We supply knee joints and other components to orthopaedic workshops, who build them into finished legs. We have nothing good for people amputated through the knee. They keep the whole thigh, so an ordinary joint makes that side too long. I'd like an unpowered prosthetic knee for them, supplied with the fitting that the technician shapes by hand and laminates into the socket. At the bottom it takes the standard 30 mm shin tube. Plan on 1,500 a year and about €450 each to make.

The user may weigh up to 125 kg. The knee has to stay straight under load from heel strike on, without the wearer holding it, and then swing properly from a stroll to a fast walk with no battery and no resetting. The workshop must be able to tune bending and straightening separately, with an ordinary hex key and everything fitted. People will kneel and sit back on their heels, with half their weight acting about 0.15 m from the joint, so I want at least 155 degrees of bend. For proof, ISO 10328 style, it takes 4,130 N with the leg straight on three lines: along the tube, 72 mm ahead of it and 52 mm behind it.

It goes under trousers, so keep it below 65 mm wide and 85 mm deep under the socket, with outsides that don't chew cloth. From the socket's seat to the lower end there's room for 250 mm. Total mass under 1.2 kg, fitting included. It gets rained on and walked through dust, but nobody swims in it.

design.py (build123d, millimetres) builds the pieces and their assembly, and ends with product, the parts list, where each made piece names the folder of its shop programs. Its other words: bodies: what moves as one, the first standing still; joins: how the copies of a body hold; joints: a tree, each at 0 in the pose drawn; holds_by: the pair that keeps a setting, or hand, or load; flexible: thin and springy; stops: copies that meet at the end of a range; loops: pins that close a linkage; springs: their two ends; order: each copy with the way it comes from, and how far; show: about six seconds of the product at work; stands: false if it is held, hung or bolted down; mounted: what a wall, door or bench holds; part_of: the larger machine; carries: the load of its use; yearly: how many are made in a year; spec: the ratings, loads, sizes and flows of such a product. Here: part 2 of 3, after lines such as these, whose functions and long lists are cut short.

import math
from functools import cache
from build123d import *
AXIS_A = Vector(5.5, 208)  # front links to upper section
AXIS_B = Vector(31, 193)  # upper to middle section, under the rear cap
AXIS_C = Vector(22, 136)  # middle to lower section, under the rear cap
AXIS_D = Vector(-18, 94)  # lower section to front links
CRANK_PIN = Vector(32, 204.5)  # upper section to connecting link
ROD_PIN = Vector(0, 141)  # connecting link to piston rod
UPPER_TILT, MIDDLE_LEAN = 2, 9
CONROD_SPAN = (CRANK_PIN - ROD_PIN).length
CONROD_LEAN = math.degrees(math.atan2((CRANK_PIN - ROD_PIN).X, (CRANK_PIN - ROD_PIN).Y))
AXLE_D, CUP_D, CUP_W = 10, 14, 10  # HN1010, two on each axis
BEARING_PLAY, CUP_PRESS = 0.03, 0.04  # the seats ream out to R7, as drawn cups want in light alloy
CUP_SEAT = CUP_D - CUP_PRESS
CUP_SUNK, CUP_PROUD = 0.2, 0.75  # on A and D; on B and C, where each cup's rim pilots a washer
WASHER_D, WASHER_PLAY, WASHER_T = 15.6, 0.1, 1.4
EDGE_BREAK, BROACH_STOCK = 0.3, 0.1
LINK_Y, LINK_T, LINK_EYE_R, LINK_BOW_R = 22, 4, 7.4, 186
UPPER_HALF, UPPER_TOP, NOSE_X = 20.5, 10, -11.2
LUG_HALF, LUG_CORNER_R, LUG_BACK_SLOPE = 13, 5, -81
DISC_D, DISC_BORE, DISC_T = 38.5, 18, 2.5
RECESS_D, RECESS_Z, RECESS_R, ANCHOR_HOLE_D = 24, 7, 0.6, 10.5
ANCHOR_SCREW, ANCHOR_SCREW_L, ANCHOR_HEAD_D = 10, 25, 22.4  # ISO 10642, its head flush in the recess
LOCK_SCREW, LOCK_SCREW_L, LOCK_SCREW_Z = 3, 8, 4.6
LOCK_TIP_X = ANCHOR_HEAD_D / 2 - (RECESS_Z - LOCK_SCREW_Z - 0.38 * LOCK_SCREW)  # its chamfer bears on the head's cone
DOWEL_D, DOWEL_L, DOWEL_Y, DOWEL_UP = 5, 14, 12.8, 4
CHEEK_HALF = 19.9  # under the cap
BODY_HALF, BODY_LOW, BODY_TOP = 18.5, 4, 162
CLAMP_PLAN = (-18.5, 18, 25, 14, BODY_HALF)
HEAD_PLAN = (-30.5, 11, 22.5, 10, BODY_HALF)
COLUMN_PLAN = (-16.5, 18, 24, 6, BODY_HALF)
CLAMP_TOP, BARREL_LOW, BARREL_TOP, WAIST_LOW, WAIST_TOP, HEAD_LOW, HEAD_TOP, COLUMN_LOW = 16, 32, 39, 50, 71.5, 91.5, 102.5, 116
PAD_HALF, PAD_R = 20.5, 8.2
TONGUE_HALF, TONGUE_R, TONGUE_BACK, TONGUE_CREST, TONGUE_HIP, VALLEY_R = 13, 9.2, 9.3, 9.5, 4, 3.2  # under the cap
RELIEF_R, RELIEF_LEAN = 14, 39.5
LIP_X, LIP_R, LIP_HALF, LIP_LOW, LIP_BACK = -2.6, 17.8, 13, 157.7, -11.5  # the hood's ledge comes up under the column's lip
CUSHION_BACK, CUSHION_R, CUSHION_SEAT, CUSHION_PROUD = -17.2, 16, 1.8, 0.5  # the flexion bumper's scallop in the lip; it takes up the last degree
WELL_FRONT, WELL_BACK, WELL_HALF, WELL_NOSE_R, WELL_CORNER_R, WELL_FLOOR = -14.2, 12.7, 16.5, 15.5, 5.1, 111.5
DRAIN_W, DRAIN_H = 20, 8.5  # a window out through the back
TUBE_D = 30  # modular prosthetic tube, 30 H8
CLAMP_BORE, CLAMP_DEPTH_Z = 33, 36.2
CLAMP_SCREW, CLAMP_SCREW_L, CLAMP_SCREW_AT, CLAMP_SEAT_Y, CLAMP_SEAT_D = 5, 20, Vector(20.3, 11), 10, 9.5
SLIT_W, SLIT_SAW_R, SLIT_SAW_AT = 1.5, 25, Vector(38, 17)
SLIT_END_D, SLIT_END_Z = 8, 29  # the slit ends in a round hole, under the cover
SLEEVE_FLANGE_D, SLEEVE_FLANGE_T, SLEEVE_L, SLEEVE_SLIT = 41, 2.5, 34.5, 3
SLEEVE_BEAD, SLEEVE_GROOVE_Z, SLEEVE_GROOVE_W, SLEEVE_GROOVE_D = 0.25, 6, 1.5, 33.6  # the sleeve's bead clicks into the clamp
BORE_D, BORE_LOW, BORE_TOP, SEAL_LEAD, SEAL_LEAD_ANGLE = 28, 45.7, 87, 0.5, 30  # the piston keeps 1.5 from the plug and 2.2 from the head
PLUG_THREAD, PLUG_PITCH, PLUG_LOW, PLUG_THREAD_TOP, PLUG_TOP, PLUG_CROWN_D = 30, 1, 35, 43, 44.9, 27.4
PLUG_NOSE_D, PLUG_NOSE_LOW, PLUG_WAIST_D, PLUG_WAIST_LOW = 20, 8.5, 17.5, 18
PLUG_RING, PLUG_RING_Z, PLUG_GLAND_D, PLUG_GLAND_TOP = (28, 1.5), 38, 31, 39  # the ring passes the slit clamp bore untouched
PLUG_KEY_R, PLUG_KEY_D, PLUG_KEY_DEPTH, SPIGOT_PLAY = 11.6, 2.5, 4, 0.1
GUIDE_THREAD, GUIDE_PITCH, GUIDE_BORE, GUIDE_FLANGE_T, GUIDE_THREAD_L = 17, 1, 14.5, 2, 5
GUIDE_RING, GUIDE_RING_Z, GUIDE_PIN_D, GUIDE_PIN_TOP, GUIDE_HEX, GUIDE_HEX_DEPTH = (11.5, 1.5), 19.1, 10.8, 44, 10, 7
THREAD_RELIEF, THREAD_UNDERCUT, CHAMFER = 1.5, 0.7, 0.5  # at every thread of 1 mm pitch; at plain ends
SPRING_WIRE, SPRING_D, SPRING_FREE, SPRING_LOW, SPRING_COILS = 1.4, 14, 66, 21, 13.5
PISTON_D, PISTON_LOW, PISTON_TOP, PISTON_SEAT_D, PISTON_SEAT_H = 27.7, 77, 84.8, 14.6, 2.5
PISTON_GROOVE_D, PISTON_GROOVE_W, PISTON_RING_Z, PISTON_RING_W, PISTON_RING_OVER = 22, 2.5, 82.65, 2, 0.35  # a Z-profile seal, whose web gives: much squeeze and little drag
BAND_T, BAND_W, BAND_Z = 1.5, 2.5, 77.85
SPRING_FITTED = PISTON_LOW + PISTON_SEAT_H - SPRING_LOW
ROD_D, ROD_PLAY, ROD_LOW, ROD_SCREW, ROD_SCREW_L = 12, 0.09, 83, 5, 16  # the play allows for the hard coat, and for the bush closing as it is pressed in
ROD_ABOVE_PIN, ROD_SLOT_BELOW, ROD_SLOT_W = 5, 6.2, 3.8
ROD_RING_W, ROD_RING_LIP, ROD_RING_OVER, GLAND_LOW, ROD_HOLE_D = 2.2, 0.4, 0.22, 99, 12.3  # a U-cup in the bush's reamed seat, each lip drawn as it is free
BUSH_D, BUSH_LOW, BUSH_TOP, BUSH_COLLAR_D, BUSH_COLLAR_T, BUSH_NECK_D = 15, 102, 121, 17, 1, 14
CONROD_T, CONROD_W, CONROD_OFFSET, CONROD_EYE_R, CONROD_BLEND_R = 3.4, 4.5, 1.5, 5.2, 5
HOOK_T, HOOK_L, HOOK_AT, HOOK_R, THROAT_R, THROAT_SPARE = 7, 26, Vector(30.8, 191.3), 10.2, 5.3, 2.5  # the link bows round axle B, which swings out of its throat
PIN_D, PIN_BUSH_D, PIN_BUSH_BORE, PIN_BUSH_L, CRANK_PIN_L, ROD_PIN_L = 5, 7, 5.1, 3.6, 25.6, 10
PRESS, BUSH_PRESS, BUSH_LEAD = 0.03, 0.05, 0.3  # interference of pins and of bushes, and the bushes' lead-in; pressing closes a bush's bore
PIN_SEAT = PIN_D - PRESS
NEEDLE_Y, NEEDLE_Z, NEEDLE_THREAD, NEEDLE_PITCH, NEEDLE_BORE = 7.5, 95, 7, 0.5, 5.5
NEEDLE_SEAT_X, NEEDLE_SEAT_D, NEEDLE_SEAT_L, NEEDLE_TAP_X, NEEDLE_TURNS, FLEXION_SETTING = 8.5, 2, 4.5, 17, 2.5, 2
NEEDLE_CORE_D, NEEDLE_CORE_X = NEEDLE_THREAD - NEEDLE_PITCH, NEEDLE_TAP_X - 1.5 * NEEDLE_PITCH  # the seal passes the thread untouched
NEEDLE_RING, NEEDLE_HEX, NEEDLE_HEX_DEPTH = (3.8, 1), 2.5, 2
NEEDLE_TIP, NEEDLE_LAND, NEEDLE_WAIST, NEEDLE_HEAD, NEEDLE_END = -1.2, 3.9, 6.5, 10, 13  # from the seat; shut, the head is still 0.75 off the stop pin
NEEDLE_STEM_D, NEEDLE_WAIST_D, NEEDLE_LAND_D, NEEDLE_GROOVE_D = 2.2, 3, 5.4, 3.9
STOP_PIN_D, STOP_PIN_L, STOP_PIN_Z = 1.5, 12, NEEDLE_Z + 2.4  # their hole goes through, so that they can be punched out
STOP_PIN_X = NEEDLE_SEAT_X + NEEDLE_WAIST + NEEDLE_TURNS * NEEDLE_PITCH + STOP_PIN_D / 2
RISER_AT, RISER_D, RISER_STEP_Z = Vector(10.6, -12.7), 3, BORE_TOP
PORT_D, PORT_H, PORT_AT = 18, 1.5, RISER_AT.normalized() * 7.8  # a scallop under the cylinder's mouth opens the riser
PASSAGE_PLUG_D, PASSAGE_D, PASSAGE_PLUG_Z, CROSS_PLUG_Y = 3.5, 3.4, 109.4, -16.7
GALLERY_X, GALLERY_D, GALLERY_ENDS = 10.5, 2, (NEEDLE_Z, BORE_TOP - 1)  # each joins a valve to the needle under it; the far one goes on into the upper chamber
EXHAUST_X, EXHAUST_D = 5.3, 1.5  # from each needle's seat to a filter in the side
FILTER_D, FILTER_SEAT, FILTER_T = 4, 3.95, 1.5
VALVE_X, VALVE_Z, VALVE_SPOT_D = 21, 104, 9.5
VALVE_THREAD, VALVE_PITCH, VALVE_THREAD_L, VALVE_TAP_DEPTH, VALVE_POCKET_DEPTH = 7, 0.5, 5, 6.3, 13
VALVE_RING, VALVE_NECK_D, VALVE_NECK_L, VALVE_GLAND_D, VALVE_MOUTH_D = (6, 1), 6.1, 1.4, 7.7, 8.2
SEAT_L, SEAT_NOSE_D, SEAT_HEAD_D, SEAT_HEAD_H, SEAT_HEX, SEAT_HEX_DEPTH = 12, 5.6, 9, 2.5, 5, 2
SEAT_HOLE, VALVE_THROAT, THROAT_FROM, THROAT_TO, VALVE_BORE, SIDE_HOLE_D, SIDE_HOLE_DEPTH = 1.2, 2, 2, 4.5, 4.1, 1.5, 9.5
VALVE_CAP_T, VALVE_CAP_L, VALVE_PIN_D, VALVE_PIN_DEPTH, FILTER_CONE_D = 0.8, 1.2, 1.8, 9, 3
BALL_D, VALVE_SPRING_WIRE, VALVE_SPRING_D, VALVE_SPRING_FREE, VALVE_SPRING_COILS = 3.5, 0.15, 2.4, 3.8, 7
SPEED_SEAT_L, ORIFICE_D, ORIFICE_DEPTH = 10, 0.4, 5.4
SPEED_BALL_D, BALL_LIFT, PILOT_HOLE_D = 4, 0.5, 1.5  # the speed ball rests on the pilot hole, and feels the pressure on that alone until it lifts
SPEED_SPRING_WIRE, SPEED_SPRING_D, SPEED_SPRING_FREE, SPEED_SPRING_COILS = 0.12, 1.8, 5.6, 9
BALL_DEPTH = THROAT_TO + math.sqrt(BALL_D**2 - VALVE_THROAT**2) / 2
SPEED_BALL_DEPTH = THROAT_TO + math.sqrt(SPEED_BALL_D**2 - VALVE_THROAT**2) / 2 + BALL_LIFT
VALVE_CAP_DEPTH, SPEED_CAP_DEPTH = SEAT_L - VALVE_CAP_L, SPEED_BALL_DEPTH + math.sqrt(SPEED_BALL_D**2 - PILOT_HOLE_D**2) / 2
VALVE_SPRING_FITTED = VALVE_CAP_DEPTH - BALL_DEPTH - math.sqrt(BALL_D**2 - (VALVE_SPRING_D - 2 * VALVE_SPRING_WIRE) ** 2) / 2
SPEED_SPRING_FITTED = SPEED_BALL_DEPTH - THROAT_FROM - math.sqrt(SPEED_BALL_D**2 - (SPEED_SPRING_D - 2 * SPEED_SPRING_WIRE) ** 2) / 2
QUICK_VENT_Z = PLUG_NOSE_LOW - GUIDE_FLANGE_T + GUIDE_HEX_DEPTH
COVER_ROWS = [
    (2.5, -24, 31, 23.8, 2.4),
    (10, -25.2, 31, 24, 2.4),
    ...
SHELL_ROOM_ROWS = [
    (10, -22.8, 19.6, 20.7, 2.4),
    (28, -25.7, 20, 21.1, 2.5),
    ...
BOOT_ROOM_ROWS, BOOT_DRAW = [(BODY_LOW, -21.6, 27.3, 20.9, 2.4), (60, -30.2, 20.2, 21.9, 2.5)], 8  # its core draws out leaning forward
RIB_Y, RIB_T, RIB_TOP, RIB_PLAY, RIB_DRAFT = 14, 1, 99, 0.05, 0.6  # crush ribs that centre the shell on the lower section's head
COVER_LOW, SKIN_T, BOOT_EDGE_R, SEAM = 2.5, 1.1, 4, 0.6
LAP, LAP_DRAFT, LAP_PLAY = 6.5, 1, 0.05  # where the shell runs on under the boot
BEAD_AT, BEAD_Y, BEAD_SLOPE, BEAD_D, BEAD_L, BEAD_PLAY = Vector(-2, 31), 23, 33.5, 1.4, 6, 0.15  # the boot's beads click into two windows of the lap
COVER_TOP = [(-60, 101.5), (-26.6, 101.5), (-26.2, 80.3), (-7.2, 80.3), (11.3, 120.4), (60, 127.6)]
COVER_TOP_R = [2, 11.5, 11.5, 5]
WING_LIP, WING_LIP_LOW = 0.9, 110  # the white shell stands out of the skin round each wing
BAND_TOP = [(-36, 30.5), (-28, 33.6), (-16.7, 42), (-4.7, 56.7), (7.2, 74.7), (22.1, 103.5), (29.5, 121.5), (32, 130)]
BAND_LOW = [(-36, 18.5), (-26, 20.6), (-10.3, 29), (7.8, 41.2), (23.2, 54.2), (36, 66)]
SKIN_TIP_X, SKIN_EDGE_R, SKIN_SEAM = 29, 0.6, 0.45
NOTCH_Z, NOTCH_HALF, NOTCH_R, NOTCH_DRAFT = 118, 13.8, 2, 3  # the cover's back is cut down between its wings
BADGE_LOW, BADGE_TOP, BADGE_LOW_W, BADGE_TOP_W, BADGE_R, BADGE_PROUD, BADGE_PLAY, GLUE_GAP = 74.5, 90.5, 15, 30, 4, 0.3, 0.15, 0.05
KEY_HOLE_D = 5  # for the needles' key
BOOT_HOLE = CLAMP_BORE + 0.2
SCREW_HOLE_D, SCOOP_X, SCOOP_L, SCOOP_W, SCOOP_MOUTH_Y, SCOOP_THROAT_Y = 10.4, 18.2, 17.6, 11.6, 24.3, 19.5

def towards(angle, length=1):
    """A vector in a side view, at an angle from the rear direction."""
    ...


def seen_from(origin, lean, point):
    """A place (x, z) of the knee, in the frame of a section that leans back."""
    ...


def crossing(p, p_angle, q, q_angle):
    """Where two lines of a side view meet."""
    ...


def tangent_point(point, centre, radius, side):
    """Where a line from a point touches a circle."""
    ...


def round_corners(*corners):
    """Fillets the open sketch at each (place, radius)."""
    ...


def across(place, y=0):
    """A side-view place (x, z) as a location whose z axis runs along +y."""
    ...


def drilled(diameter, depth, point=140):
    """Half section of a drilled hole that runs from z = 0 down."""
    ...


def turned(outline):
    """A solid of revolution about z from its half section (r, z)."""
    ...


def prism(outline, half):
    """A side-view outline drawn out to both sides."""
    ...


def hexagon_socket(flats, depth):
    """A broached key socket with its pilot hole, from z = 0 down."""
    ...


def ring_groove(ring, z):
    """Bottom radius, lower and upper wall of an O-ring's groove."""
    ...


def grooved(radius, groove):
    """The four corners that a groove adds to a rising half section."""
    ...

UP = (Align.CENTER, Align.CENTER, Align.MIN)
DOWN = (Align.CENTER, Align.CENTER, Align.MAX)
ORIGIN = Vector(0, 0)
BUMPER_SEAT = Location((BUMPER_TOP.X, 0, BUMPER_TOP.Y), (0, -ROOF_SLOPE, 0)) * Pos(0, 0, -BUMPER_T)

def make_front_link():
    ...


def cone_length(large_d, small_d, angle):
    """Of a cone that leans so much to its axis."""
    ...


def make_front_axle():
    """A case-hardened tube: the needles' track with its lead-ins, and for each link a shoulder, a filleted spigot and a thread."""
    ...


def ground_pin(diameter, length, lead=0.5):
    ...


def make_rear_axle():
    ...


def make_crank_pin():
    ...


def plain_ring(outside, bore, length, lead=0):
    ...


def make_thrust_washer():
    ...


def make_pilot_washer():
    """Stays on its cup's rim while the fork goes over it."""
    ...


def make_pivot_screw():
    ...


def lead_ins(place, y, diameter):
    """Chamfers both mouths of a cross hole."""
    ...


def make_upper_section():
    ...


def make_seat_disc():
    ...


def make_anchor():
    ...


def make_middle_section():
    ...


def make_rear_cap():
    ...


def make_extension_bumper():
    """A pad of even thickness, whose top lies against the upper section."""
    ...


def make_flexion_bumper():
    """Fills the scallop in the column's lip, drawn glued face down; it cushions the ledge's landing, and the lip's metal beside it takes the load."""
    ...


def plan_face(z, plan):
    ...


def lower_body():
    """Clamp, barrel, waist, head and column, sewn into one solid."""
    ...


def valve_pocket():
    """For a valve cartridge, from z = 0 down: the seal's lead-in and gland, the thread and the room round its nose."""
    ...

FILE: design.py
def lower_form():
    """The lower section's outside."""
    relief, relief_low = AXIS_C + towards(180 + RELIEF_LEAN, RELIEF_R), AXIS_C.Y - RELIEF_R
    brow = crossing(relief, 90 + RELIEF_LEAN, (LIP_BACK, 0), 90)
    tongue_front = AXIS_C.X - TONGUE_R
    valley = crossing(relief, 90 + RELIEF_LEAN, (tongue_front, 0), 90)
    crest, heel = (Vector(x, AXIS_C.Y + TONGUE_CREST) for x in (tongue_front, AXIS_C.X + TONGUE_BACK))
    hip, neck = AXIS_C + Vector(TONGUE_BACK, -TONGUE_HIP), Vector(COLUMN_PLAN[2], relief_low + 2.5)
    with BuildPart() as lower:
        add(lower_body())
        with Locations(across(AXIS_D)):
            Cylinder(PAD_R, 2 * PAD_HALF)
        with BuildSketch(Plane.XY.offset(LIP_LOW)):
            with Locations((LIP_X, 0)):
                Circle(LIP_R)
                Rectangle(2 * LIP_R + 1, 2 * LIP_HALF, mode=Mode.INTERSECT)
        extrude(amount=BODY_TOP - LIP_LOW)
        # the column is cut back for the hood's swing, and leaves the tongue for axis C
        with BuildSketch(Plane.XZ):
            with BuildLine():
                Polyline(brow, (LIP_BACK, BODY_TOP + 2), (40, BODY_TOP + 2), (40, relief_low), (neck.X, relief_low), neck, hip, heel, crest, valley, close=True)
            make_face()
            round_corners((brow, VALLEY_R), (valley, VALLEY_R), (crest, TONGUE_R), (heel, TONGUE_R), (hip, 6), (neck, 6))
        opening = extrude(amount=BODY_HALF + 1, both=True, mode=Mode.PRIVATE)
        add(prism([(tongue_front + 2, relief_low), (35, relief_low), (35, 150), (tongue_front + 2, 150)], TONGUE_HALF))
        add(opening, mode=Mode.SUBTRACT)
        with BuildSketch(Plane.XZ.offset(TONGUE_HALF), Plane.XZ.offset(-BODY_HALF - 1)):
            with BuildLine():
                Polyline(relief, relief + towards(90 + RELIEF_LEAN, 12), (4, 150), (40, 150), (40, relief_low), (AXIS_C.X, relief_low))
                RadiusArc((AXIS_C.X, relief_low), relief, RELIEF_R)
            make_face()
        extrude(amount=BODY_HALF + 1 - TONGUE_HALF, mode=Mode.SUBTRACT)
    return lower.part


def lower_well():
    """The hollow in the column where the rod's fork and the connecting link run."""
    with BuildPart() as well:
        with BuildSketch(Plane.XY.offset(WELL_FLOOR)):
            Polygon((WELL_FRONT, -WELL_HALF), (WELL_BACK, -WELL_HALF), (WELL_BACK, WELL_HALF), (WELL_FRONT, WELL_HALF), align=None)
            fillet(vertices().group_by(Axis.X)[0], WELL_NOSE_R)
            fillet(vertices().group_by(Axis.X)[-1], WELL_CORNER_R)
        extrude(amount=BODY_TOP)
    return well.part


def well_drain():
    with BuildPart() as drain:
        with BuildSketch(Plane.YZ.offset(WELL_BACK - CHAMFER)):
            with Locations((0, WELL_FLOOR + DRAIN_H / 2)):
                SlotOverall(DRAIN_W, DRAIN_H)
        extrude(amount=25)
    return drain.part


def make_lower_section():
    with BuildPart() as lower:
        add(lower_form())
        add(lower_well(), mode=Mode.SUBTRACT)
        for axis, half in ((AXIS_C, TONGUE_HALF), (AXIS_D, PAD_HALF)):
            with Locations(across(axis)):
                Hole(CUP_SEAT / 2)
            lead_ins(axis, half, CUP_SEAT)
        with Locations((CUSHION_BACK - CUSHION_R, 0, LIP_LOW)):
            Cylinder(CUSHION_R, CUSHION_SEAT, align=UP, mode=Mode.SUBTRACT)
        add(well_drain(), mode=Mode.SUBTRACT)
        # tube clamp, plug thread, cylinder and rod guide share one axis
        add(turned(lower_bore()), mode=Mode.SUBTRACT)
        with Locations((0, 0, SLEEVE_GROOVE_Z)):
            Cylinder(SLEEVE_GROOVE_D / 2, SLEEVE_GROOVE_W, align=UP, mode=Mode.SUBTRACT)
        with BuildSketch(Plane.XZ):
            SlotArc(Edge.make_line(SLIT_SAW_AT, (SLIT_SAW_AT.X, -20)), 2 * SLIT_SAW_R)
        extrude(amount=SLIT_W / 2, both=True, mode=Mode.SUBTRACT)
        with Locations(Location((0, 0, SLIT_END_Z), (0, 90, 0))):
            Cylinder(SLIT_END_D / 2, CLAMP_PLAN[2], align=UP, mode=Mode.SUBTRACT)
        with Locations(across(CLAMP_SCREW_AT)):
            Hole(CLAMP_SCREW / 2)
            Cylinder(CLAMP_SCREW / 2 + 0.25, BODY_HALF, align=DOWN, mode=Mode.SUBTRACT)
        with Locations(across(CLAMP_SCREW_AT, -CLAMP_SEAT_Y)):
            Cylinder(CLAMP_SEAT_D / 2, BODY_HALF, align=DOWN, mode=Mode.SUBTRACT)
        # air passages
        face = HEAD_PLAN[2] + 1
        for side, gallery_low in zip((-1, 1), GALLERY_ENDS):
            y = side * NEEDLE_Y
            with Locations(Location((face, y, NEEDLE_Z), (0, 90, 0))):
                Cylinder(NEEDLE_THREAD / 2, face - NEEDLE_TAP_X, align=DOWN, mode=Mode.SUBTRACT)
                add(turned(drilled(NEEDLE_CORE_D, face - NEEDLE_CORE_X, 118)), mode=Mode.SUBTRACT)
                Cylinder(NEEDLE_BORE / 2, face - NEEDLE_SEAT_X, align=DOWN, mode=Mode.SUBTRACT)
                add(turned(drilled(NEEDLE_SEAT_D, face - NEEDLE_SEAT_X + NEEDLE_SEAT_L, 118)), mode=Mode.SUBTRACT)
            with Locations(Location((VALVE_X, y, VALVE_Z), (0, 90, 0))):
                add(valve_pocket(), mode=Mode.SUBTRACT)
                Cylinder(VALVE_SPOT_D / 2, 5, align=UP, mode=Mode.SUBTRACT)
            with Locations((GALLERY_X, y, WELL_FLOOR)):
                Cylinder(PASSAGE_D / 2, WELL_FLOOR - VALVE_Z, align=DOWN, mode=Mode.SUBTRACT)
                Cylinder(GALLERY_D / 2, WELL_FLOOR - gallery_low, align=DOWN, mode=Mode.SUBTRACT)
        with Locations(*both_sides(Vector(EXHAUST_X, NEEDLE_Z), BODY_HALF)):
            Cylinder(FILTER_SEAT / 2, FILTER_T, align=DOWN, mode=Mode.SUBTRACT)
            add(turned(drilled(EXHAUST_D, BODY_HALF - NEEDLE_Y, 118)), mode=Mode.SUBTRACT)
        with Locations((PORT_AT.X, PORT_AT.Y, BORE_LOW)):
            Cylinder(PORT_D / 2, PORT_H, align=DOWN, mode=Mode.SUBTRACT)
        with Locations((RISER_AT.X, RISER_AT.Y, WELL_FLOOR)):
            add(turned(drilled(PASSAGE_D, WELL_FLOOR - RISER_STEP_Z, 118)), mode=Mode.SUBTRACT)
            add(turned(drilled(RISER_D, WELL_FLOOR - BORE_LOW + 0.5, 118)), mode=Mode.SUBTRACT)
        with Locations(across(Vector(GALLERY_X, VALVE_Z), -NEEDLE_Y)):
            Cylinder(PASSAGE_D / 2, BODY_HALF, align=DOWN, mode=Mode.SUBTRACT)
        with Locations(across(Vector(STOP_PIN_X, STOP_PIN_Z))):
            Hole(STOP_PIN_D / 2)
    return lower.part


def lower_bore():
    """Each step is (diameter, top, width and length of the lead-in at its lower end)."""
    seal_lead = (SEAL_LEAD, cone_length(2 * SEAL_LEAD, 0, SEAL_LEAD_ANGLE))
    steps = [(CLAMP_BORE, CLAMP_DEPTH_Z, CHAMFER, CHAMFER), (PLUG_GLAND_D, PLUG_GLAND_TOP, *seal_lead), (PLUG_THREAD, BORE_LOW - THREAD_RELIEF, 0, 0), (PLUG_THREAD - PLUG_PITCH, BORE_LOW, 0, 0),
             (BORE_D, BORE_TOP, *seal_lead), (ROD_HOLE_D, GLAND_LOW, 0, 0), (BUSH_D, WELL_FLOOR - EDGE_BREAK, 0, 0)]
    outline, z = [(0, BODY_LOW)], BODY_LOW
    for diameter, top, lead, length in steps:
        mouth = (diameter / 2 + lead, z)
        outline, z = outline + [mouth] * (mouth != outline[-1]) + [(diameter / 2, z + length)] * bool(lead) + [(diameter / 2, top)], top
    return outline + [(BUSH_D / 2 + EDGE_BREAK, WELL_FLOOR), (0, WELL_FLOOR)]


BEAD_LOW = SLEEVE_GROOVE_Z + 0.1
SLEEVE_BEAD_OUTLINE = [(CLAMP_BORE / 2, BEAD_LOW), (CLAMP_BORE / 2 + SLEEVE_BEAD, BEAD_LOW), (CLAMP_BORE / 2 + SLEEVE_BEAD, BEAD_LOW + 0.5), (CLAMP_BORE / 2, BEAD_LOW + SLEEVE_GROOVE_W - 0.2)]


def make_clamp_sleeve():
    bore, outside, flange = TUBE_D / 2, CLAMP_BORE / 2, SLEEVE_FLANGE_D / 2
    with BuildPart() as sleeve:
        add(turned([
            (bore + CHAMFER, 0), (flange - CHAMFER, 0), (flange, CHAMFER), (flange, SLEEVE_FLANGE_T), (outside, SLEEVE_FLANGE_T), *SLEEVE_BEAD_OUTLINE,
            (outside, SLEEVE_L - CHAMFER), (outside - CHAMFER, SLEEVE_L), (bore, SLEEVE_L), (bore, CHAMFER)]))
        Box(flange + 1, SLEEVE_SLIT, 3 * SLEEVE_L, align=(Align.MIN, Align.CENTER, Align.CENTER), mode=Mode.SUBTRACT)
    return sleeve.part


# Air cylinder


PLUG_TAPPED = PLUG_NOSE_LOW + GUIDE_THREAD_L + THREAD_RELIEF
PLUG_NOSE = [((PLUG_NOSE_D / 2 - CHAMFER), PLUG_NOSE_LOW), (PLUG_NOSE_D / 2, PLUG_NOSE_LOW + CHAMFER)]
PLUG_WAIST = (PLUG_WAIST_D / 2, PLUG_WAIST_LOW, PLUG_LOW)
PLUG_BORE = [((GUIDE_THREAD - GUIDE_PITCH) / 2, PLUG_TAPPED + THREAD_RELIEF), (GUIDE_BORE / 2, PLUG_TAPPED + THREAD_RELIEF + 1.3), (GUIDE_BORE / 2, PLUG_TOP)]
PLUG_COLLAR_R, PLUG_LAND_R = (CLAMP_BORE - SPIGOT_PLAY) / 2, (PLUG_GLAND_D - SPIGOT_PLAY) / 2
PLUG_NECK = (*ring_groove(PLUG_RING, PLUG_RING_Z)[:2], PLUG_GLAND_TOP)  # the O-ring's groove is the thread's relief too
PLUG_CROWN = [(PLUG_THREAD / 2, PLUG_THREAD_TOP - THREAD_UNDERCUT), (PLUG_THREAD / 2 - THREAD_UNDERCUT, PLUG_THREAD_TOP), (PLUG_CROWN_D / 2, PLUG_THREAD_TOP), (PLUG_CROWN_D / 2, PLUG_TOP)]


def make_base_plug():
    """Closes the cylinder; the shin tube stops against its collar from below."""
    tapped = GUIDE_THREAD / 2
    with BuildPart() as plug:
        add(turned([
            (tapped, PLUG_NOSE_LOW), *PLUG_NOSE, *grooved(PLUG_NOSE_D / 2, PLUG_WAIST)[:3], (PLUG_COLLAR_R, PLUG_LOW), (PLUG_COLLAR_R, CLAMP_DEPTH_Z), (PLUG_LAND_R, CLAMP_DEPTH_Z),
            *grooved(PLUG_LAND_R, PLUG_NECK)[:3], (PLUG_THREAD / 2, PLUG_GLAND_TOP), *PLUG_CROWN, *reversed(PLUG_BORE), (PLUG_BORE[0][0], PLUG_TAPPED), (tapped, PLUG_TAPPED)]))
        with Locations(*[Location((x, 0, PLUG_LOW), (180, 0, 0)) for x in (PLUG_KEY_R, -PLUG_KEY_R)]):
            add(turned(drilled(PLUG_KEY_D, PLUG_KEY_DEPTH, 118)), mode=Mode.SUBTRACT)
    return plug.part


GUIDE_LOW = PLUG_NOSE_LOW - GUIDE_FLANGE_T
QUICK_VENT_PORT_Z = QUICK_VENT_Z + SEAT_L - 1
GUIDE_LAND_R, GUIDE_THREAD_TOP = (GUIDE_BORE - SPIGOT_PLAY) / 2, PLUG_NOSE_LOW + GUIDE_THREAD_L
GUIDE_RELIEF = (GUIDE_THREAD / 2 - THREAD_UNDERCUT, PLUG_NOSE_LOW, PLUG_NOSE_LOW + THREAD_RELIEF)
GUIDE_START = [(GUIDE_THREAD / 2, GUIDE_THREAD_TOP - THREAD_UNDERCUT), (GUIDE_RELIEF[0], GUIDE_THREAD_TOP), (GUIDE_LAND_R, GUIDE_THREAD_TOP)]
GUIDE_PIN = [(GUIDE_LAND_R, SPRING_LOW), (GUIDE_PIN_D / 2, SPRING_LOW), (GUIDE_PIN_D / 2, GUIDE_PIN_TOP - 1.5), (GUIDE_PIN_D / 2 - 1.5, GUIDE_PIN_TOP)]


def make_spring_guide():
    """Carries the spring and the quick vent; it unscrews through the tube clamp for a change of spring."""
    flange = PLUG_NOSE_D / 2
    with BuildPart() as guide:
        add(turned([
            (0, GUIDE_LOW), (flange - CHAMFER, GUIDE_LOW), (flange, GUIDE_LOW + CHAMFER), (flange, PLUG_NOSE_LOW), *grooved(GUIDE_THREAD / 2, GUIDE_RELIEF)[1:],
            *GUIDE_START, *grooved(GUIDE_LAND_R, ring_groove(GUIDE_RING, GUIDE_RING_Z)), *GUIDE_PIN, (0, GUIDE_PIN_TOP)]))
        with BuildSketch(Plane.XY.offset(GUIDE_LOW)):
            RegularPolygon(GUIDE_HEX / 2, 6, major_radius=False)
        extrude(amount=GUIDE_HEX_DEPTH, mode=Mode.SUBTRACT)
        with Locations(Location((0, 0, QUICK_VENT_Z), (180, 0, 0))):
            add(valve_pocket(), mode=Mode.SUBTRACT)
        with Locations(across(Vector(0, QUICK_VENT_PORT_Z))):
            Hole(GALLERY_D / 2)
    return guide.part


def make_extension_spring():
    return plain_ring(SPRING_D, SPRING_D - 2 * SPRING_WIRE, SPRING_FITTED)


PISTON_HOLE_D = ROD_SCREW + 0.5
PISTON_GROOVE = (PISTON_GROOVE_D / 2, PISTON_RING_Z - PISTON_GROOVE_W / 2, PISTON_RING_Z + PISTON_GROOVE_W / 2)
BAND_GROOVE = (BORE_D / 2 - BAND_T - 0.02, BAND_Z - 0.05, BAND_Z + BAND_W + 0.05)


def make_piston():
    outside, seat, hole = PISTON_D / 2, PISTON_LOW + PISTON_SEAT_H, PISTON_HOLE_D / 2
    return turned([
        (PISTON_SEAT_D / 2, PISTON_LOW), (outside, PISTON_LOW), *grooved(outside, BAND_GROOVE), *grooved(outside, PISTON_GROOVE),
        (outside, PISTON_TOP - EDGE_BREAK), (outside - EDGE_BREAK, PISTON_TOP), (ROD_D / 2, PISTON_TOP), (ROD_D / 2, ROD_LOW), (hole, ROD_LOW), (hole, seat), (PISTON_SEAT_D / 2, seat)])


ROD_TAP_DEPTH = PISTON_LOW + PISTON_SEAT_H + ROD_SCREW_L - ROD_LOW + 1.5
ROD_DRILL_D, ROD_DRILL_DEPTH = 4.2, ROD_TAP_DEPTH + 2.5
ROD_R, ROD_TOP = (ROD_D - ROD_PLAY) / 2, ROD_PIN.Y + ROD_ABOVE_PIN
ROD_OUTLINE = [(ROD_R - 0.5, ROD_LOW), (ROD_R, ROD_LOW + 1), (ROD_R, ROD_TOP - CHAMFER), (ROD_R - CHAMFER, ROD_TOP)]


def make_piston_rod():
    with BuildPart() as rod:
        add(turned([(0, ROD_LOW), *ROD_OUTLINE, (0, ROD_TOP)]))
        with Locations(Location((0, 0, ROD_LOW), (180, 0, 0))):
            add(turned(drilled(ROD_SCREW, ROD_TAP_DEPTH)), mode=Mode.SUBTRACT)
            add(turned(drilled(ROD_DRILL_D, ROD_DRILL_DEPTH)), mode=Mode.SUBTRACT)
        with Locations((0, 0, ROD_PIN.Y - ROD_SLOT_BELOW)):
            Box(20, ROD_SLOT_W, 20, align=UP, mode=Mode.SUBTRACT)
        with Locations(across(ROD_PIN)):
            Hole(PIN_SEAT / 2)
    return rod.part


BUSH_R, BUSH_NECK_LOW = (BUSH_D + BUSH_PRESS) / 2, WELL_FLOOR + BUSH_COLLAR_T
BUSH_OUTLINE = [(BUSH_R - BUSH_LEAD, BUSH_LOW), (BUSH_R, BUSH_LOW + BUSH_LEAD), (BUSH_R, WELL_FLOOR), (BUSH_COLLAR_D / 2, WELL_FLOOR)]

def make_rod_bush():
    """Stands up out of the well's floor, so that it guides the rod close under the fork and no water runs into it."""
    return turned([
        (ROD_D / 2, BUSH_LOW), *BUSH_OUTLINE, (BUSH_COLLAR_D / 2, BUSH_NECK_LOW), (BUSH_NECK_D / 2, BUSH_NECK_LOW), (BUSH_NECK_D / 2, BUSH_TOP),
        (ROD_D / 2 + BUSH_LEAD, BUSH_TOP), (ROD_D / 2, BUSH_TOP - BUSH_LEAD)])


def make_connecting_link():
    """A shank from the rod's pin, and a thicker hook to the crank pin."""
    eye, bow, axle = (seen_from(ROD_PIN, CONROD_LEAN, place) for place in (CRANK_PIN, HOOK_AT, AXIS_B))
    throat, mouth = (eye + (axle - eye).rotate(Axis.Z, angle) for angle in (THROAT_SPARE, -75))
    between = eye + (throat - eye) * CONROD_EYE_R / (CONROD_EYE_R + THROAT_R)
    flanks = [side * CONROD_W / 2 - CONROD_OFFSET for side in (1, -1)]
    with BuildPart() as link:
        with BuildSketch() as outline:
            with Locations((-CONROD_OFFSET, 0)):
                Rectangle(CONROD_W, bow.Y, align=(Align.CENTER, Align.MIN))
            with Locations(bow):
                Circle(HOOK_R)
            split(bisect_by=Plane.YZ.offset(flanks[1]))
            SlotArc(Edge.make_three_point_arc(throat, eye + (axle - eye).rotate(Axis.Z, -30), mouth), 2 * THROAT_R, mode=Mode.SUBTRACT)
            Polygon(throat, tangent_point(between, throat, THROAT_R, -1), tangent_point(between, eye, CONROD_EYE_R, -1), eye, mouth, align=None, mode=Mode.SUBTRACT)
            with Locations(ORIGIN, eye):
                Circle(CONROD_EYE_R)
            round_corners(*[(place, CONROD_BLEND_R) for place in ((flanks[0], CONROD_EYE_R), (flanks[1], CONROD_EYE_R), (flanks[0], bow.Y - HOOK_R), (CONROD_EYE_R, bow.Y + HOOK_R))],
                          ((flanks[1], bow.Y - THROAT_R), 1))
        extrude(outline.sketch, CONROD_T / 2, both=True)
        extrude(outline.sketch.split(Plane.XZ.offset(HOOK_L - CONROD_SPAN), Keep.BOTTOM), HOOK_T / 2, both=True)
        with Locations(ORIGIN, eye):
            Hole(PIN_BUSH_D / 2)
    return link.part


def make_link_bush():
    return plain_ring(PIN_BUSH_D + BUSH_PRESS, PIN_BUSH_BORE, PIN_BUSH_L, BUSH_LEAD)


NEEDLE_GROOVE = (NEEDLE_GROOVE_D / 2, NEEDLE_LAND + 0.65, NEEDLE_WAIST - 0.65)
NEEDLE_TAPER, POINT_TAPER, NEEDLE_BREAK = 20, 0.6, -0.8  # length for each millimetre of radius: the fine taper meters, the point frees the swing in the last turn
BREAK_R = NEEDLE_SEAT_D / 2 + NEEDLE_BREAK / NEEDLE_TAPER
NEEDLE_STEM = [(BREAK_R + (NEEDLE_TIP - NEEDLE_BREAK) / POINT_TAPER, NEEDLE_TIP), (BREAK_R, NEEDLE_BREAK), (NEEDLE_STEM_D / 2, (NEEDLE_STEM_D - NEEDLE_SEAT_D) / 2 * NEEDLE_TAPER),
               (NEEDLE_STEM_D / 2, NEEDLE_LAND), (NEEDLE_LAND_D / 2, NEEDLE_LAND)]


def make_needle():
    land, waist, thread = NEEDLE_LAND_D / 2, NEEDLE_WAIST_D / 2, NEEDLE_THREAD / 2
    with BuildPart() as needle:
        add(turned([
            (0, NEEDLE_TIP), *NEEDLE_STEM, *grooved(land, NEEDLE_GROOVE), (land, NEEDLE_WAIST),
            (waist, NEEDLE_WAIST), (waist, NEEDLE_HEAD), (thread, NEEDLE_HEAD), (thread, NEEDLE_END), (0, NEEDLE_END)]))
        with Locations((0, 0, NEEDLE_END)):
            add(hexagon_socket(NEEDLE_HEX, NEEDLE_HEX_DEPTH), mode=Mode.SUBTRACT)
    return needle.part


SEAT_NECK = (VALVE_NECK_D / 2, -VALVE_NECK_L, 0)
SEAT_THREAD_START = [(SEAT_NOSE_D / 2, -VALVE_THREAD_L), (VALVE_THREAD / 2, (VALVE_THREAD - SEAT_NOSE_D) / 2 - VALVE_THREAD_L)]
FILTER_Z = SEAT_HEAD_H - SEAT_HEX_DEPTH - FILTER_T
CHAMBER_TOP = -THROAT_TO - cone_length(VALVE_BORE, VALVE_THROAT, 70)


def cartridge_body(length):
    """Key socket, filter, throat and ball chamber; a cone spreads the air over the filter."""
    head, bore, throat = SEAT_HEAD_D / 2, VALVE_BORE / 2, VALVE_THROAT / 2
    with BuildPart() as body:
        add(turned([
            (bore, -length), (SEAT_NOSE_D / 2, -length), *SEAT_THREAD_START, *grooved(VALVE_THREAD / 2, SEAT_NECK)[:3], (head, 0), (head, SEAT_HEAD_H - EDGE_BREAK), (head - EDGE_BREAK, SEAT_HEAD_H),
            (FILTER_SEAT / 2, SEAT_HEAD_H), (FILTER_SEAT / 2, FILTER_Z), (FILTER_CONE_D / 2, FILTER_Z), (SEAT_HOLE / 2, FILTER_Z - cone_length(FILTER_CONE_D, SEAT_HOLE, 70)),
            (SEAT_HOLE / 2, -THROAT_FROM), (throat, -THROAT_FROM), (throat, -THROAT_TO), (bore, CHAMBER_TOP)]))
        with BuildSketch(Plane.XY.offset(SEAT_HEAD_H)):
            RegularPolygon(SEAT_HEX / 2, 6, major_radius=False)
        extrude(amount=-SEAT_HEX_DEPTH, mode=Mode.SUBTRACT)
    return body.part


def make_valve_seat():
    """The body of a check valve, with side holes behind the ball."""
    with BuildPart() as seat:
        add(cartridge_body(SEAT_L))
        with Locations(across(Vector(0, -SIDE_HOLE_DEPTH))):
            Hole(SIDE_HOLE_D / 2)
    return seat.part


def make_speed_seat():
    """The body of the speed valve, with one orifice ahead of the ball."""
    with BuildPart() as seat:
        add(cartridge_body(SPEED_SEAT_L))
        with Locations(across(Vector(0, -ORIFICE_DEPTH))):
            Cylinder(ORIFICE_D / 2, SEAT_NOSE_D, align=DOWN, mode=Mode.SUBTRACT)
    return seat.part


def cap_plug(face, end):
    """Outline of a cap from its face to its flange; both are depths in the cartridge."""
    plug = (VALVE_BORE + PRESS) / 2
    return [(plug - BUSH_LEAD, -face), (plug, -face - BUSH_LEAD), (plug, -end), (SEAT_NOSE_D / 2, -end)]


VALVE_CAP_OUTLINE = [(VALVE_PIN_D / 2, -VALVE_PIN_DEPTH), (VALVE_PIN_D / 2, -VALVE_CAP_DEPTH), *cap_plug(VALVE_CAP_DEPTH, SEAT_L)]


def make_valve_cap():
    """Shuts ball and spring in; its pin carries the spring and stops the ball."""
    end = -SEAT_L - VALVE_CAP_T
    return turned([(0, -VALVE_PIN_DEPTH), *VALVE_CAP_OUTLINE, (SEAT_NOSE_D / 2, end), (0, end)])


def make_speed_cap():
    """The edge of its pilot hole is the speed ball's seat at rest."""
    hole, end = PILOT_HOLE_D / 2, -SPEED_SEAT_L - VALVE_CAP_T
    return turned([(hole, -SPEED_CAP_DEPTH), *cap_plug(SPEED_CAP_DEPTH, SPEED_SEAT_L), (SEAT_NOSE_D / 2, end), (hole, end)])


def make_valve_spring():
    return plain_ring(VALVE_SPRING_D, VALVE_SPRING_D - 2 * VALVE_SPRING_WIRE, VALVE_SPRING_FITTED)


def make_speed_spring():
    return plain_ring(SPEED_SPRING_D, SPEED_SPRING_D - 2 * SPEED_SPRING_WIRE, SPEED_SPRING_FITTED)


# Shin cover


def row_at(rows, z):
    """The row at height z, on curves that pass through the given rows and never overshoot them."""
    k = max(0, min(sum(row[0] <= z for row in rows) - 1, len(rows) - 2))
    rate = lambda i, c: (rows[i + 1][c] - rows[i][c]) / (rows[i + 1][0] - rows[i][0])

    def slope(i, c):
        p, q = rate(max(i - 1, 0), c), rate(min(i, len(rows) - 2), c)
        return 2 * p * q / (p + q) if p * q > 0 else 0

    h = rows[k + 1][0] - rows[k][0]
    t = (z - rows[k][0]) / h
    return [(1 + 2 * t) * (1 - t) ** 2 * rows[k][c] + t * (1 - t) ** 2 * h * slope(k, c) + t * t * (3 - 2 * t) * rows[k + 1][c] + t * t * (t - 1) * h * slope(k + 1, c) for c in range(1, 5)]


def cover_section(z, row, inset):
    """A full oval; its seam lies at the side, away from the mould's parting."""
    front, back, half, fullness = row
    points = []
    for k in range(24):
        c, s = math.cos(math.radians(90 + 15 * k)), math.sin(math.radians(90 + 15 * k))
        reach = (abs(c) ** fullness + abs(s) ** fullness) ** (-1 / fullness)
        points.append(Vector((front + back) / 2 + ((back - front) / 2 - inset) * reach * c, (half - inset) * reach * s, z))
    return Wire([Edge.make_spline(points, periodic=True, parameters=list(range(25)))])


def cover_loft(rows, low, high, inset):
    count = round((high - low) / 4)
    heights = [low + (high - low) * k / count for k in range(count + 1)]
    return Solid.make_loft([cover_section(z, row_at(rows, z), inset) for z in heights])


@cache
def cover_body(inset):
    return cover_loft(COVER_ROWS, COVER_LOW, COVER_ROWS[-1][0], inset)


@cache
def shell_room():
    front, front_r, back, back_r, half = HEAD_PLAN
    with BuildPart() as ribs:
        with BuildSketch(Plane.XY.offset(RIB_TOP)):
            with Locations((0, RIB_Y), (0, -RIB_Y)):
                Rectangle(80, RIB_T)
        extrude(amount=-50, taper=-RIB_DRAFT)
        # their edges lie closest at the head's lower end
        plays = [(z, RIB_PLAY + (z - HEAD_LOW) * math.tan(math.radians(RIB_DRAFT))) for z in (BARREL_TOP, HEAD_TOP)]
        loft([plan_face(z, (front - play, front_r + play, back + play, back_r + play, half + play)) for z, play in plays], ruled=True, mode=Mode.SUBTRACT)
    return cover_loft(SHELL_ROOM_ROWS, SHELL_ROOM_ROWS[0][0], SHELL_ROOM_ROWS[-1][0], 0) - ribs.part


def side_of(curve, shift, z):
    """All between one edge of the white band, shifted by (x, z), and the height z."""
    points = [Vector(p) + Vector(shift) for p in curve]
    with BuildPart() as solid:
        with BuildSketch(Plane.XZ):
            with BuildLine():
                Spline(*points)
                Polyline(points[-1], (60, points[-1].Y), (60, z), (-60, z), (-60, points[0].Y), points[0])
            make_face()
        extrude(amount=50, both=True)
    return solid.part


def above_cover():
    """All above the cover's top edge, which scoops round the front links."""
    with BuildPart() as solid:
        with BuildSketch(Plane.XZ):
            Polygon(*COVER_TOP, (COVER_TOP[-1][0], 150), (COVER_TOP[0][0], 150), align=None)
            round_corners(*zip(COVER_TOP[1:-1], COVER_TOP_R))
        extrude(amount=50, both=True)
    return solid.part


def above_shell():
    """The same for the shell, which has a lip round each wing."""
    foot, corner, end = (Vector(place) for place in COVER_TOP[3:])
    rise, top = (math.degrees(math.atan2(way.Y, way.X)) for way in (corner - foot, end - corner))
    start, shifted = crossing(foot, rise, (0, WING_LIP_LOW), 0), corner + towards(rise + 90, WING_LIP)
    crest = crossing(shifted, rise, end + towards(top + 90, WING_LIP), top)
    with BuildPart() as solid:
        with BuildSketch(Plane.XZ):
            Polygon(*COVER_TOP[:4], start, crossing(start, 90 - NOTCH_DRAFT, shifted, rise), crest, crossing(crest, top, end, 90), (end.X, 150), (COVER_TOP[0][0], 150), align=None)
            round_corners(*zip(COVER_TOP[1:4], COVER_TOP_R), (crest, COVER_TOP_R[-1] + WING_LIP))
        extrude(amount=50, both=True)
    return solid.part


def back_notch():
    with BuildPart() as notch:
        with BuildSketch(Plane.YZ.offset(15)):
            flank = Vector(NOTCH_HALF, NOTCH_Z) + towards(90 - NOTCH_DRAFT, 20)
            Polygon((-NOTCH_HALF, NOTCH_Z), (NOTCH_HALF, NOTCH_Z), flank, (-flank.X, flank.Y), align=None)
            fillet(vertices().group_by(Axis.Y)[0], NOTCH_R)
        extrude(amount=45)
    return notch.part


def badge_prism(inset):
    with BuildPart() as solid:
        with BuildSketch(Plane.YZ.offset(-20)):
            with Locations((0, BADGE_LOW)):
                Polygon((-BADGE_LOW_W / 2, 0), (BADGE_LOW_W / 2, 0), (BADGE_TOP_W / 2, BADGE_TOP - BADGE_LOW), (-BADGE_TOP_W / 2, BADGE_TOP - BADGE_LOW), align=None)
            fillet(vertices(), BADGE_R)
            if inset:
                offset(amount=-inset)
        extrude(amount=-60)
    return solid.part


def key_holes():
    with BuildPart() as holes:
        with Locations(*[Location((15, side * NEEDLE_Y, NEEDLE_Z), (0, 90, 0)) for side in (1, -1)]):
            Cylinder(KEY_HOLE_D / 2, 60, align=UP)
    return holes.part


def skin_zone(drop=0):
    """All above the white band, as far back as the skin's tips."""
    return side_of(BAND_TOP, (drop, -drop), 140).split(Plane.YZ.offset(SKIN_TIP_X + drop), Keep.BOTTOM)


@cache
def shell_form():
    """The shell before it is hollowed: full size in the band, set back under the skin, its seam and the boot."""
    with BuildPart() as form:
        add(cover_body(0))
        add(above_shell(), mode=Mode.SUBTRACT)
        add(back_notch(), mode=Mode.SUBTRACT)
        for draft in (LAP_DRAFT, -LAP_DRAFT):
            add(side_of(BAND_LOW, (0, -LAP), -5).rotate(Axis.X, draft), mode=Mode.SUBTRACT)
        for covered in (skin_zone(SKIN_SEAM), side_of(BAND_LOW, (0, 0), -8)):
            add(covered - cover_body(SKIN_T), mode=Mode.SUBTRACT)
        with BuildSketch(Plane.XZ):
            with Locations(BEAD_AT):
                SlotCenterToCenter(BEAD_L, BEAD_D + 2 * BEAD_PLAY, rotation=BEAD_SLOPE)
        extrude(amount=BEAD_Y + 1, both=True, mode=Mode.SUBTRACT)
    return form.part


def make_cover_shell():
    with BuildPart() as shell:
        add(shell_form())
        add(shell_room(), mode=Mode.SUBTRACT)
        add(key_holes(), mode=Mode.SUBTRACT)
    return shell.part


@cache
def skin_form():
    with BuildPart() as form:
        add(cover_body(0))
        add(skin_zone(), mode=Mode.INTERSECT)
        add(above_cover(), mode=Mode.SUBTRACT)
        top = above_cover().shell()
        fillet([e for e in form.edges() if e.geom_type != GeomType.LINE and all(top.distance_to(e @ t) < 0.01 for t in (0.2, 0.5, 0.8))], SKIN_EDGE_R)
        add(back_notch(), mode=Mode.SUBTRACT)
    return form.part


def make_cover_skin():
    with BuildPart() as skin:
        add(skin_form())
        add(cover_body(SKIN_T), mode=Mode.SUBTRACT)
        add(badge_prism(0), mode=Mode.SUBTRACT)
    return skin.part


def make_badge():
    with BuildPart() as badge:
        add(cover_body(-BADGE_PROUD))
        add(badge_prism(BADGE_PLAY), mode=Mode.INTERSECT)
        add(cover_body(SKIN_T - GLUE_GAP), mode=Mode.SUBTRACT)
    return badge.part


@cache
def boot_form():
    with BuildPart() as form:
        add(cover_body(0))
        add(side_of(BAND_LOW, (0, -SEAM), -5), mode=Mode.INTERSECT)
        fillet(form.faces().sort_by(Axis.Z)[0].edges(), BOOT_EDGE_R)
    return form.part


@cache
def boot_room():
    with BuildPart() as room:
        add(Solid.make_loft([cover_section(z, row, 0) for z, *row in BOOT_ROOM_ROWS], ruled=True))
        add(cover_body(SKIN_T - LAP_PLAY) & side_of(BAND_LOW, (0, -LAP), 70))
        with Locations(*[Location((BEAD_AT.X, y, BEAD_AT.Y), (0, 90 - BEAD_SLOPE, 0)) for y in (BEAD_Y, -BEAD_Y)]):
            Cylinder(BEAD_D / 2, BEAD_L, mode=Mode.SUBTRACT)
    return room.part


def screw_opening():
    """The way to the clamp screw, in a scoop that runs out ahead of it."""
    with BuildPart() as opening:
        with Locations(across(CLAMP_SCREW_AT, -5)):
            Cylinder(SCREW_HOLE_D / 2, 60, align=DOWN)
        with BuildSketch(Plane.XZ.offset(SCOOP_THROAT_Y)):
            with Locations(CLAMP_SCREW_AT):
                Circle(SCREW_HOLE_D / 2)
        with BuildSketch(Plane.XZ.offset(SCOOP_MOUTH_Y)):
            with Locations((SCOOP_X, CLAMP_SCREW_AT.Y)):
                Ellipse(SCOOP_L / 2, SCOOP_W / 2)
        loft(ruled=True)
    return opening.part


def make_cover_boot():
    with BuildPart() as boot:
        add(boot_form())
        add(boot_room(), mode=Mode.SUBTRACT)
        Cylinder(BOOT_HOLE / 2, 2 * (BODY_LOW + 1), mode=Mode.SUBTRACT)
        add(screw_opening(), mode=Mode.SUBTRACT)
    return boot.part


# Standard parts


def make_needle_bearing():
    return plain_ring(CUP_D, AXLE_D + BEARING_PLAY, CUP_W, EDGE_BREAK)


def make_anchor_screw():
    shank, head = ANCHOR_SCREW / 2, ANCHOR_HEAD_D / 2
    with BuildPart() as screw:
        add(turned([(0, -ANCHOR_SCREW_L), (shank - 1, -ANCHOR_SCREW_L), (shank, 1 - ANCHOR_SCREW_L), (shank, shank - head), (head, 0), (0, 0)]))
        with BuildSketch():
            RegularPolygon(3, 6, major_radius=False)
        extrude(amount=-4.4, mode=Mode.SUBTRACT)
    return screw.part


def make_socket_screw(thread, length, head_d, head_h, key, crown):
    with BuildPart() as screw:
        add(turned([(0, -length), (0.38 * thread, -length), (thread / 2, 0.12 * thread - length), (thread / 2, 0), (head_d / 2, 0), (head_d / 2, head_h - crown[1]), (head_d / 2 - crown[0], head_h), (0, head_h)]))
        with BuildSketch(Plane.XY.offset(head_h)):
            RegularPolygon(key / 2, 6, major_radius=False)
        extrude(amount=-0.55 * head_h, mode=Mode.SUBTRACT)
    return screw.part


def make_set_screw():
    with BuildPart() as screw:
        Cylinder(LOCK_SCREW / 2, LOCK_SCREW_L, align=DOWN)
        chamfer(screw.edges().sort_by(Axis.Z)[0], 0.12 * LOCK_SCREW)
        with BuildSketch():
            RegularPolygon(LOCK_SCREW / 4, 6, major_radius=False)
        extrude(amount=-2, mode=Mode.SUBTRACT)
    return screw.part


def make_o_ring(bore, cord):
    with BuildPart() as ring:
        Torus((bore + cord) / 2, cord / 2)
    return ring.part


def make_piston_ring():
    inner, outer = PISTON_GROOVE_D / 2, BORE_D / 2 + PISTON_RING_OVER
    with BuildPart() as ring:
        with BuildSketch(Plane.XZ):
            with Locations(((inner + outer) / 2, 0)):
                SlotOverall(outer - inner, PISTON_RING_W)
        revolve(axis=Axis.Z)
    return ring.part


def make_rod_ring():
    """A U-cup, its back on z = 0 and its lips toward the cylinder."""
    rod, seat = ROD_D / 2, BUSH_D / 2
    inner, outer = rod - ROD_RING_OVER, seat + ROD_RING_OVER
    return turned([(rod + WASHER_PLAY, 0), (rod, -ROD_RING_W / 2), (inner, -ROD_RING_W), (inner + ROD_RING_LIP, -ROD_RING_W), ((rod + seat) / 2, -ROD_RING_W / 2),
                   (outer - ROD_RING_LIP, -ROD_RING_W), (outer, -ROD_RING_W), (seat, -ROD_RING_W / 2), (seat - WASHER_PLAY, 0)])


def make_guide_band():
    with BuildPart() as band:
        add(plain_ring(BORE_D - 0.04, 2 * BAND_GROOVE[0], BAND_W))
        Box(BORE_D, 1, 3 * BAND_W, align=(Align.MIN, Align.CENTER, Align.CENTER), mode=Mode.SUBTRACT)
    return band.part


def make_ball(diameter):
    with BuildPart() as ball:
        Sphere(diameter / 2)
    return ball.part


def make_filter():
    with BuildPart() as disc:
        Cylinder(FILTER_D / 2, FILTER_T, align=UP)
    return disc.part


def both_sides(place, y):
    """Two locations on an axis, at -y and +y, each with its z pointing outward."""
    return [across(place, -y) * Rot(180, 0, 0), across(place, y)]


def flat_at(place, y, lean=0):
    """Stands a flat piece in the side view, its thickness running from y toward the viewer."""
    return Location((place.X, y, place.Y), (0, lean, 0)) * Rot(90, 0, 0)


UPPER = Location((AXIS_A.X, 0, AXIS_A.Y), (0, UPPER_TILT, 0))
SEAT = UPPER * Pos(NOSE_X, 0, UPPER_TOP + DISC_T)
MIDDLE = Location((AXIS_C.X, 0, AXIS_C.Y), (0, MIDDLE_LEAN, 0))
CUP_RIMS = [(AXIS_A, UPPER_HALF - CUP_SUNK), (AXIS_B, LUG_HALF + CUP_PROUD), (AXIS_C, TONGUE_HALF + CUP_PROUD), (AXIS_D, PAD_HALF - CUP_SUNK)]
FLEXION_LIFT, EXTENSION_LIFT = (NEEDLE_TURNS - FLEXION_SETTING) * NEEDLE_PITCH, NEEDLE_TURNS * NEEDLE_PITCH
NEEDLES = [Location((NEEDLE_SEAT_X + lift, y, NEEDLE_Z), (0, 90, 0)) for y, lift in ((-NEEDLE_Y, FLEXION_LIFT), (NEEDLE_Y, EXTENSION_LIFT))]
# the speed valve, the fresh-air inlet and the quick vent
VALVES = [*[Location((VALVE_X, y, VALVE_Z), (0, 90, 0)) for y in (-NEEDLE_Y, NEEDLE_Y)], Location((0, 0, QUICK_VENT_Z), (180, 0, 0))]
BALL_PLACES = [place * Pos(0, 0, -depth) for place, depth in zip(VALVES, (SPEED_BALL_DEPTH, BALL_DEPTH, BALL_DEPTH))]
VALVE_SPRINGS = [place * Pos(0, 0, -depth) for place, depth in zip(VALVES, (THROAT_FROM + SPEED_SPRING_FITTED, VALVE_CAP_DEPTH, VALVE_CAP_DEPTH))]
FILTERS = [*[place * Pos(0, 0, FILTER_Z) for place in VALVES], *both_sides(Vector(EXHAUST_X, NEEDLE_Z), BODY_HALF - FILTER_T)]
PASSAGE_PLUGS = [*[(x, y, PASSAGE_PLUG_Z) for x, y in ((RISER_AT.X, RISER_AT.Y), (GALLERY_X, -NEEDLE_Y), (GALLERY_X, NEEDLE_Y))], (GALLERY_X, CROSS_PLUG_Y, VALVE_Z)]

if __name__ == "__main__":
    link, front_axle, rear_axle, washer, pilot_washer = make_front_link(), make_front_axle(), make_rear_axle(), make_thrust_washer(), make_pilot_washer()
    bearing, pivot_screw, link_bush, needle = make_needle_bearing(), make_pivot_screw(), make_link_bush(), make_needle()
    seat, valve_cap, ball, valve_spring, air_filter = make_valve_seat(), make_valve_cap(), make_ball(BALL_D), make_valve_spring(), make_filter()
    needle_ring, valve_ring, dowel, passage_plug = make_o_ring(*NEEDLE_RING), make_o_ring(*VALVE_RING), ground_pin(DOWEL_D, DOWEL_L), make_ball(PASSAGE_PLUG_D)
    stop_pin = plain_ring(STOP_PIN_D + PRESS, 0.9, STOP_PIN_L, 0.15)
    assembly = Compound(children=[
        Pos() * make_lower_section(),  # Lower section-1
        UPPER * make_upper_section(),  # Upper section-1
        MIDDLE * make_middle_section(),  # Middle section-1
        *[flat_at(AXIS_D, y) * link for y in (-LINK_Y, LINK_Y + LINK_T)],  # Front link
        *[across(axis) * front_axle for axis in (AXIS_A, AXIS_D)],  # Front axle
        *[place * pivot_screw for axis in (AXIS_A, AXIS_D) for place in both_sides(axis, LINK_Y + LINK_T)],  # Pivot screw
        *[across(axis, -CHEEK_HALF) * rear_axle for axis in (AXIS_C, AXIS_B)],  # Rear axle
        *[place * bearing for axis, y in CUP_RIMS for place in both_sides(axis, y - CUP_W)],  # Needle bearing
        *[place * washer for axis in (AXIS_A, AXIS_D) for place in both_sides(axis, LINK_Y - WASHER_T)],  # Thrust washer
        *[place * pilot_washer for axis, y in ((AXIS_B, LUG_HALF), (AXIS_C, TONGUE_HALF)) for place in both_sides(axis, y)],  # Pilot washer
        MIDDLE * make_rear_cap(),  # Rear cap-1
        MIDDLE * BUMPER_SEAT * make_extension_bumper(),  # Extension bumper-1
        Location((0, 0, LIP_LOW + CUSHION_SEAT), (180, 0, 0)) * make_flexion_bumper(),  # Flexion bumper-1
        SEAT * make_anchor(),  # Anchor-1
        SEAT * Pos(0, 0, -DISC_T) * make_seat_disc(),  # Seat disc-1
        *[SEAT * Pos(0, y, DOWEL_UP - DOWEL_L) * dowel for y in (-DOWEL_Y, DOWEL_Y)],  # Anchor dowel
        SEAT * Pos(0, 0, RECESS_Z) * make_anchor_screw(),  # Anchor screw-1
        SEAT * Location((LOCK_TIP_X + LOCK_SCREW_L, 0, LOCK_SCREW_Z), (0, 90, 0)) * make_set_screw(),  # Lock screw-1
        flat_at(ROD_PIN, 0, CONROD_LEAN) * make_connecting_link(),  # Connecting link-1
        *[place * link_bush for place in (*both_sides(CRANK_PIN, 0), across(ROD_PIN, -PIN_BUSH_L / 2))],  # Link bush
        across(CRANK_PIN, -CRANK_PIN_L / 2) * make_crank_pin(),  # Crank pin-1
        across(ROD_PIN, -ROD_PIN_L / 2) * ground_pin(PIN_D, ROD_PIN_L),  # Rod pin-1
        Pos() * make_piston_rod(),  # Piston rod-1
        Pos() * make_piston(),  # Piston-1
        Pos(0, 0, PISTON_RING_Z) * make_piston_ring(),  # Piston ring-1
        Pos(0, 0, BAND_Z) * make_guide_band(),  # Guide band-1
        Location((0, 0, PISTON_LOW + PISTON_SEAT_H), (180, 0, 0)) * make_socket_screw(ROD_SCREW, ROD_SCREW_L, 9.5, 2.75, 3, (2.4, 2.2)),  # Piston screw-1
        Pos() * make_rod_bush(),  # Rod bush-1
        Pos(0, 0, BUSH_LOW) * make_rod_ring(),  # Rod ring-1
        Pos() * make_base_plug(),  # Base plug-1
        Pos(0, 0, PLUG_RING_Z) * make_o_ring(*PLUG_RING),  # Plug ring-1
        Pos() * make_spring_guide(),  # Spring guide-1
        Pos(0, 0, GUIDE_RING_Z) * make_o_ring(*GUIDE_RING),  # Guide ring-1
        Pos(0, 0, SPRING_LOW) * make_extension_spring(),  # Extension spring-1
        *[place * needle for place in NEEDLES],  # Needle
        *[place * Pos(0, 0, (NEEDLE_LAND + NEEDLE_WAIST) / 2) * needle_ring for place in NEEDLES],  # Needle ring

        *[place * stop_pin for place in both_sides(Vector(STOP_PIN_X, STOP_PIN_Z), NEEDLE_Y / 2)],  # Stop pin
        VALVES[0] * make_speed_seat(),  # Speed seat-1
        VALVES[0] * make_speed_cap(),  # Speed cap-1
        *[place * seat for place in VALVES[1:]],  # Valve seat
        *[place * valve_cap for place in VALVES[1:]],  # Valve cap
        *[place * Pos(0, 0, -VALVE_NECK_L / 2) * valve_ring for place in VALVES],  # Valve ring
        BALL_PLACES[0] * make_ball(SPEED_BALL_D),  # Speed ball-1
        VALVE_SPRINGS[0] * make_speed_spring(),  # Speed spring-1
        *[place * ball for place in BALL_PLACES[1:]],  # Valve ball
        *[place * valve_spring for place in VALVE_SPRINGS[1:]],  # Valve spring
        *[place * air_filter for place in FILTERS],  # Air filter
        *[Pos(at) * passage_plug for at in PASSAGE_PLUGS],  # Passage plug
        Rot(0, 0, -90) * make_clamp_sleeve(),  # Clamp sleeve-1
        both_sides(CLAMP_SCREW_AT, CLAMP_SEAT_Y)[0] * make_socket_screw(CLAMP_SCREW, CLAMP_SCREW_L, 8.5, 5, 4, (0.4, 0.5)),  # Clamp screw-1
        Pos() * make_cover_shell(),  # Cover shell-1
        Pos() * make_cover_skin(),  # Cover skin-1
        Pos() * make_cover_boot(),  # Cover boot-1
        Pos() * make_badge(),  # Badge-1
    ])


def point(place, y=0):
    return [place.X, y, place.Y]


def thread(male, d, pitch, start, end):
    return {"male": male, "d": d, "pitch": pitch, "from": list(start), "to": list(end)}


def made(name, material, finish, **more):
    return {name: {"folder": name.lower().replace(" ", "_"), "material": material, "finish": finish, **more}}


def o_ring(ring):
    return {"bought": f"ORING {ring[0]}x{ring[1]}", "material": "rubber NBR"}


def put(*copies, way=None, travel=40, **more):
    return {"put": list(copies), **({"from": list(way), "travel": travel} if way else {}), **more}


def pair(name, first, travel=30):
    """Two copies that come from the near and the far side."""
    return [put(f"{name}-{first}", way=NEAR, travel=travel), put(f"{name}-{first + 1}", way=FAR, travel=travel)]


def numbered(name, *numbers):
    return [f"{name}-{n}" for n in numbers]


def cartridge(n, *inside):
    """A valve is put together and tried on the bench, before it is screwed in."""
    head = list(VALVES[n - 1].z_axis.direction)
    return {"group": f"valve {n}", "steps": [
        put(SEATS[n - 1]), *[put(copy, way=[-v for v in head], travel=15) for copy in (*inside, CAPS[n - 1])],
        put(f"Air filter-{n}", way=head, travel=10), put(f"Valve ring-{n}", in_place="opened")]}
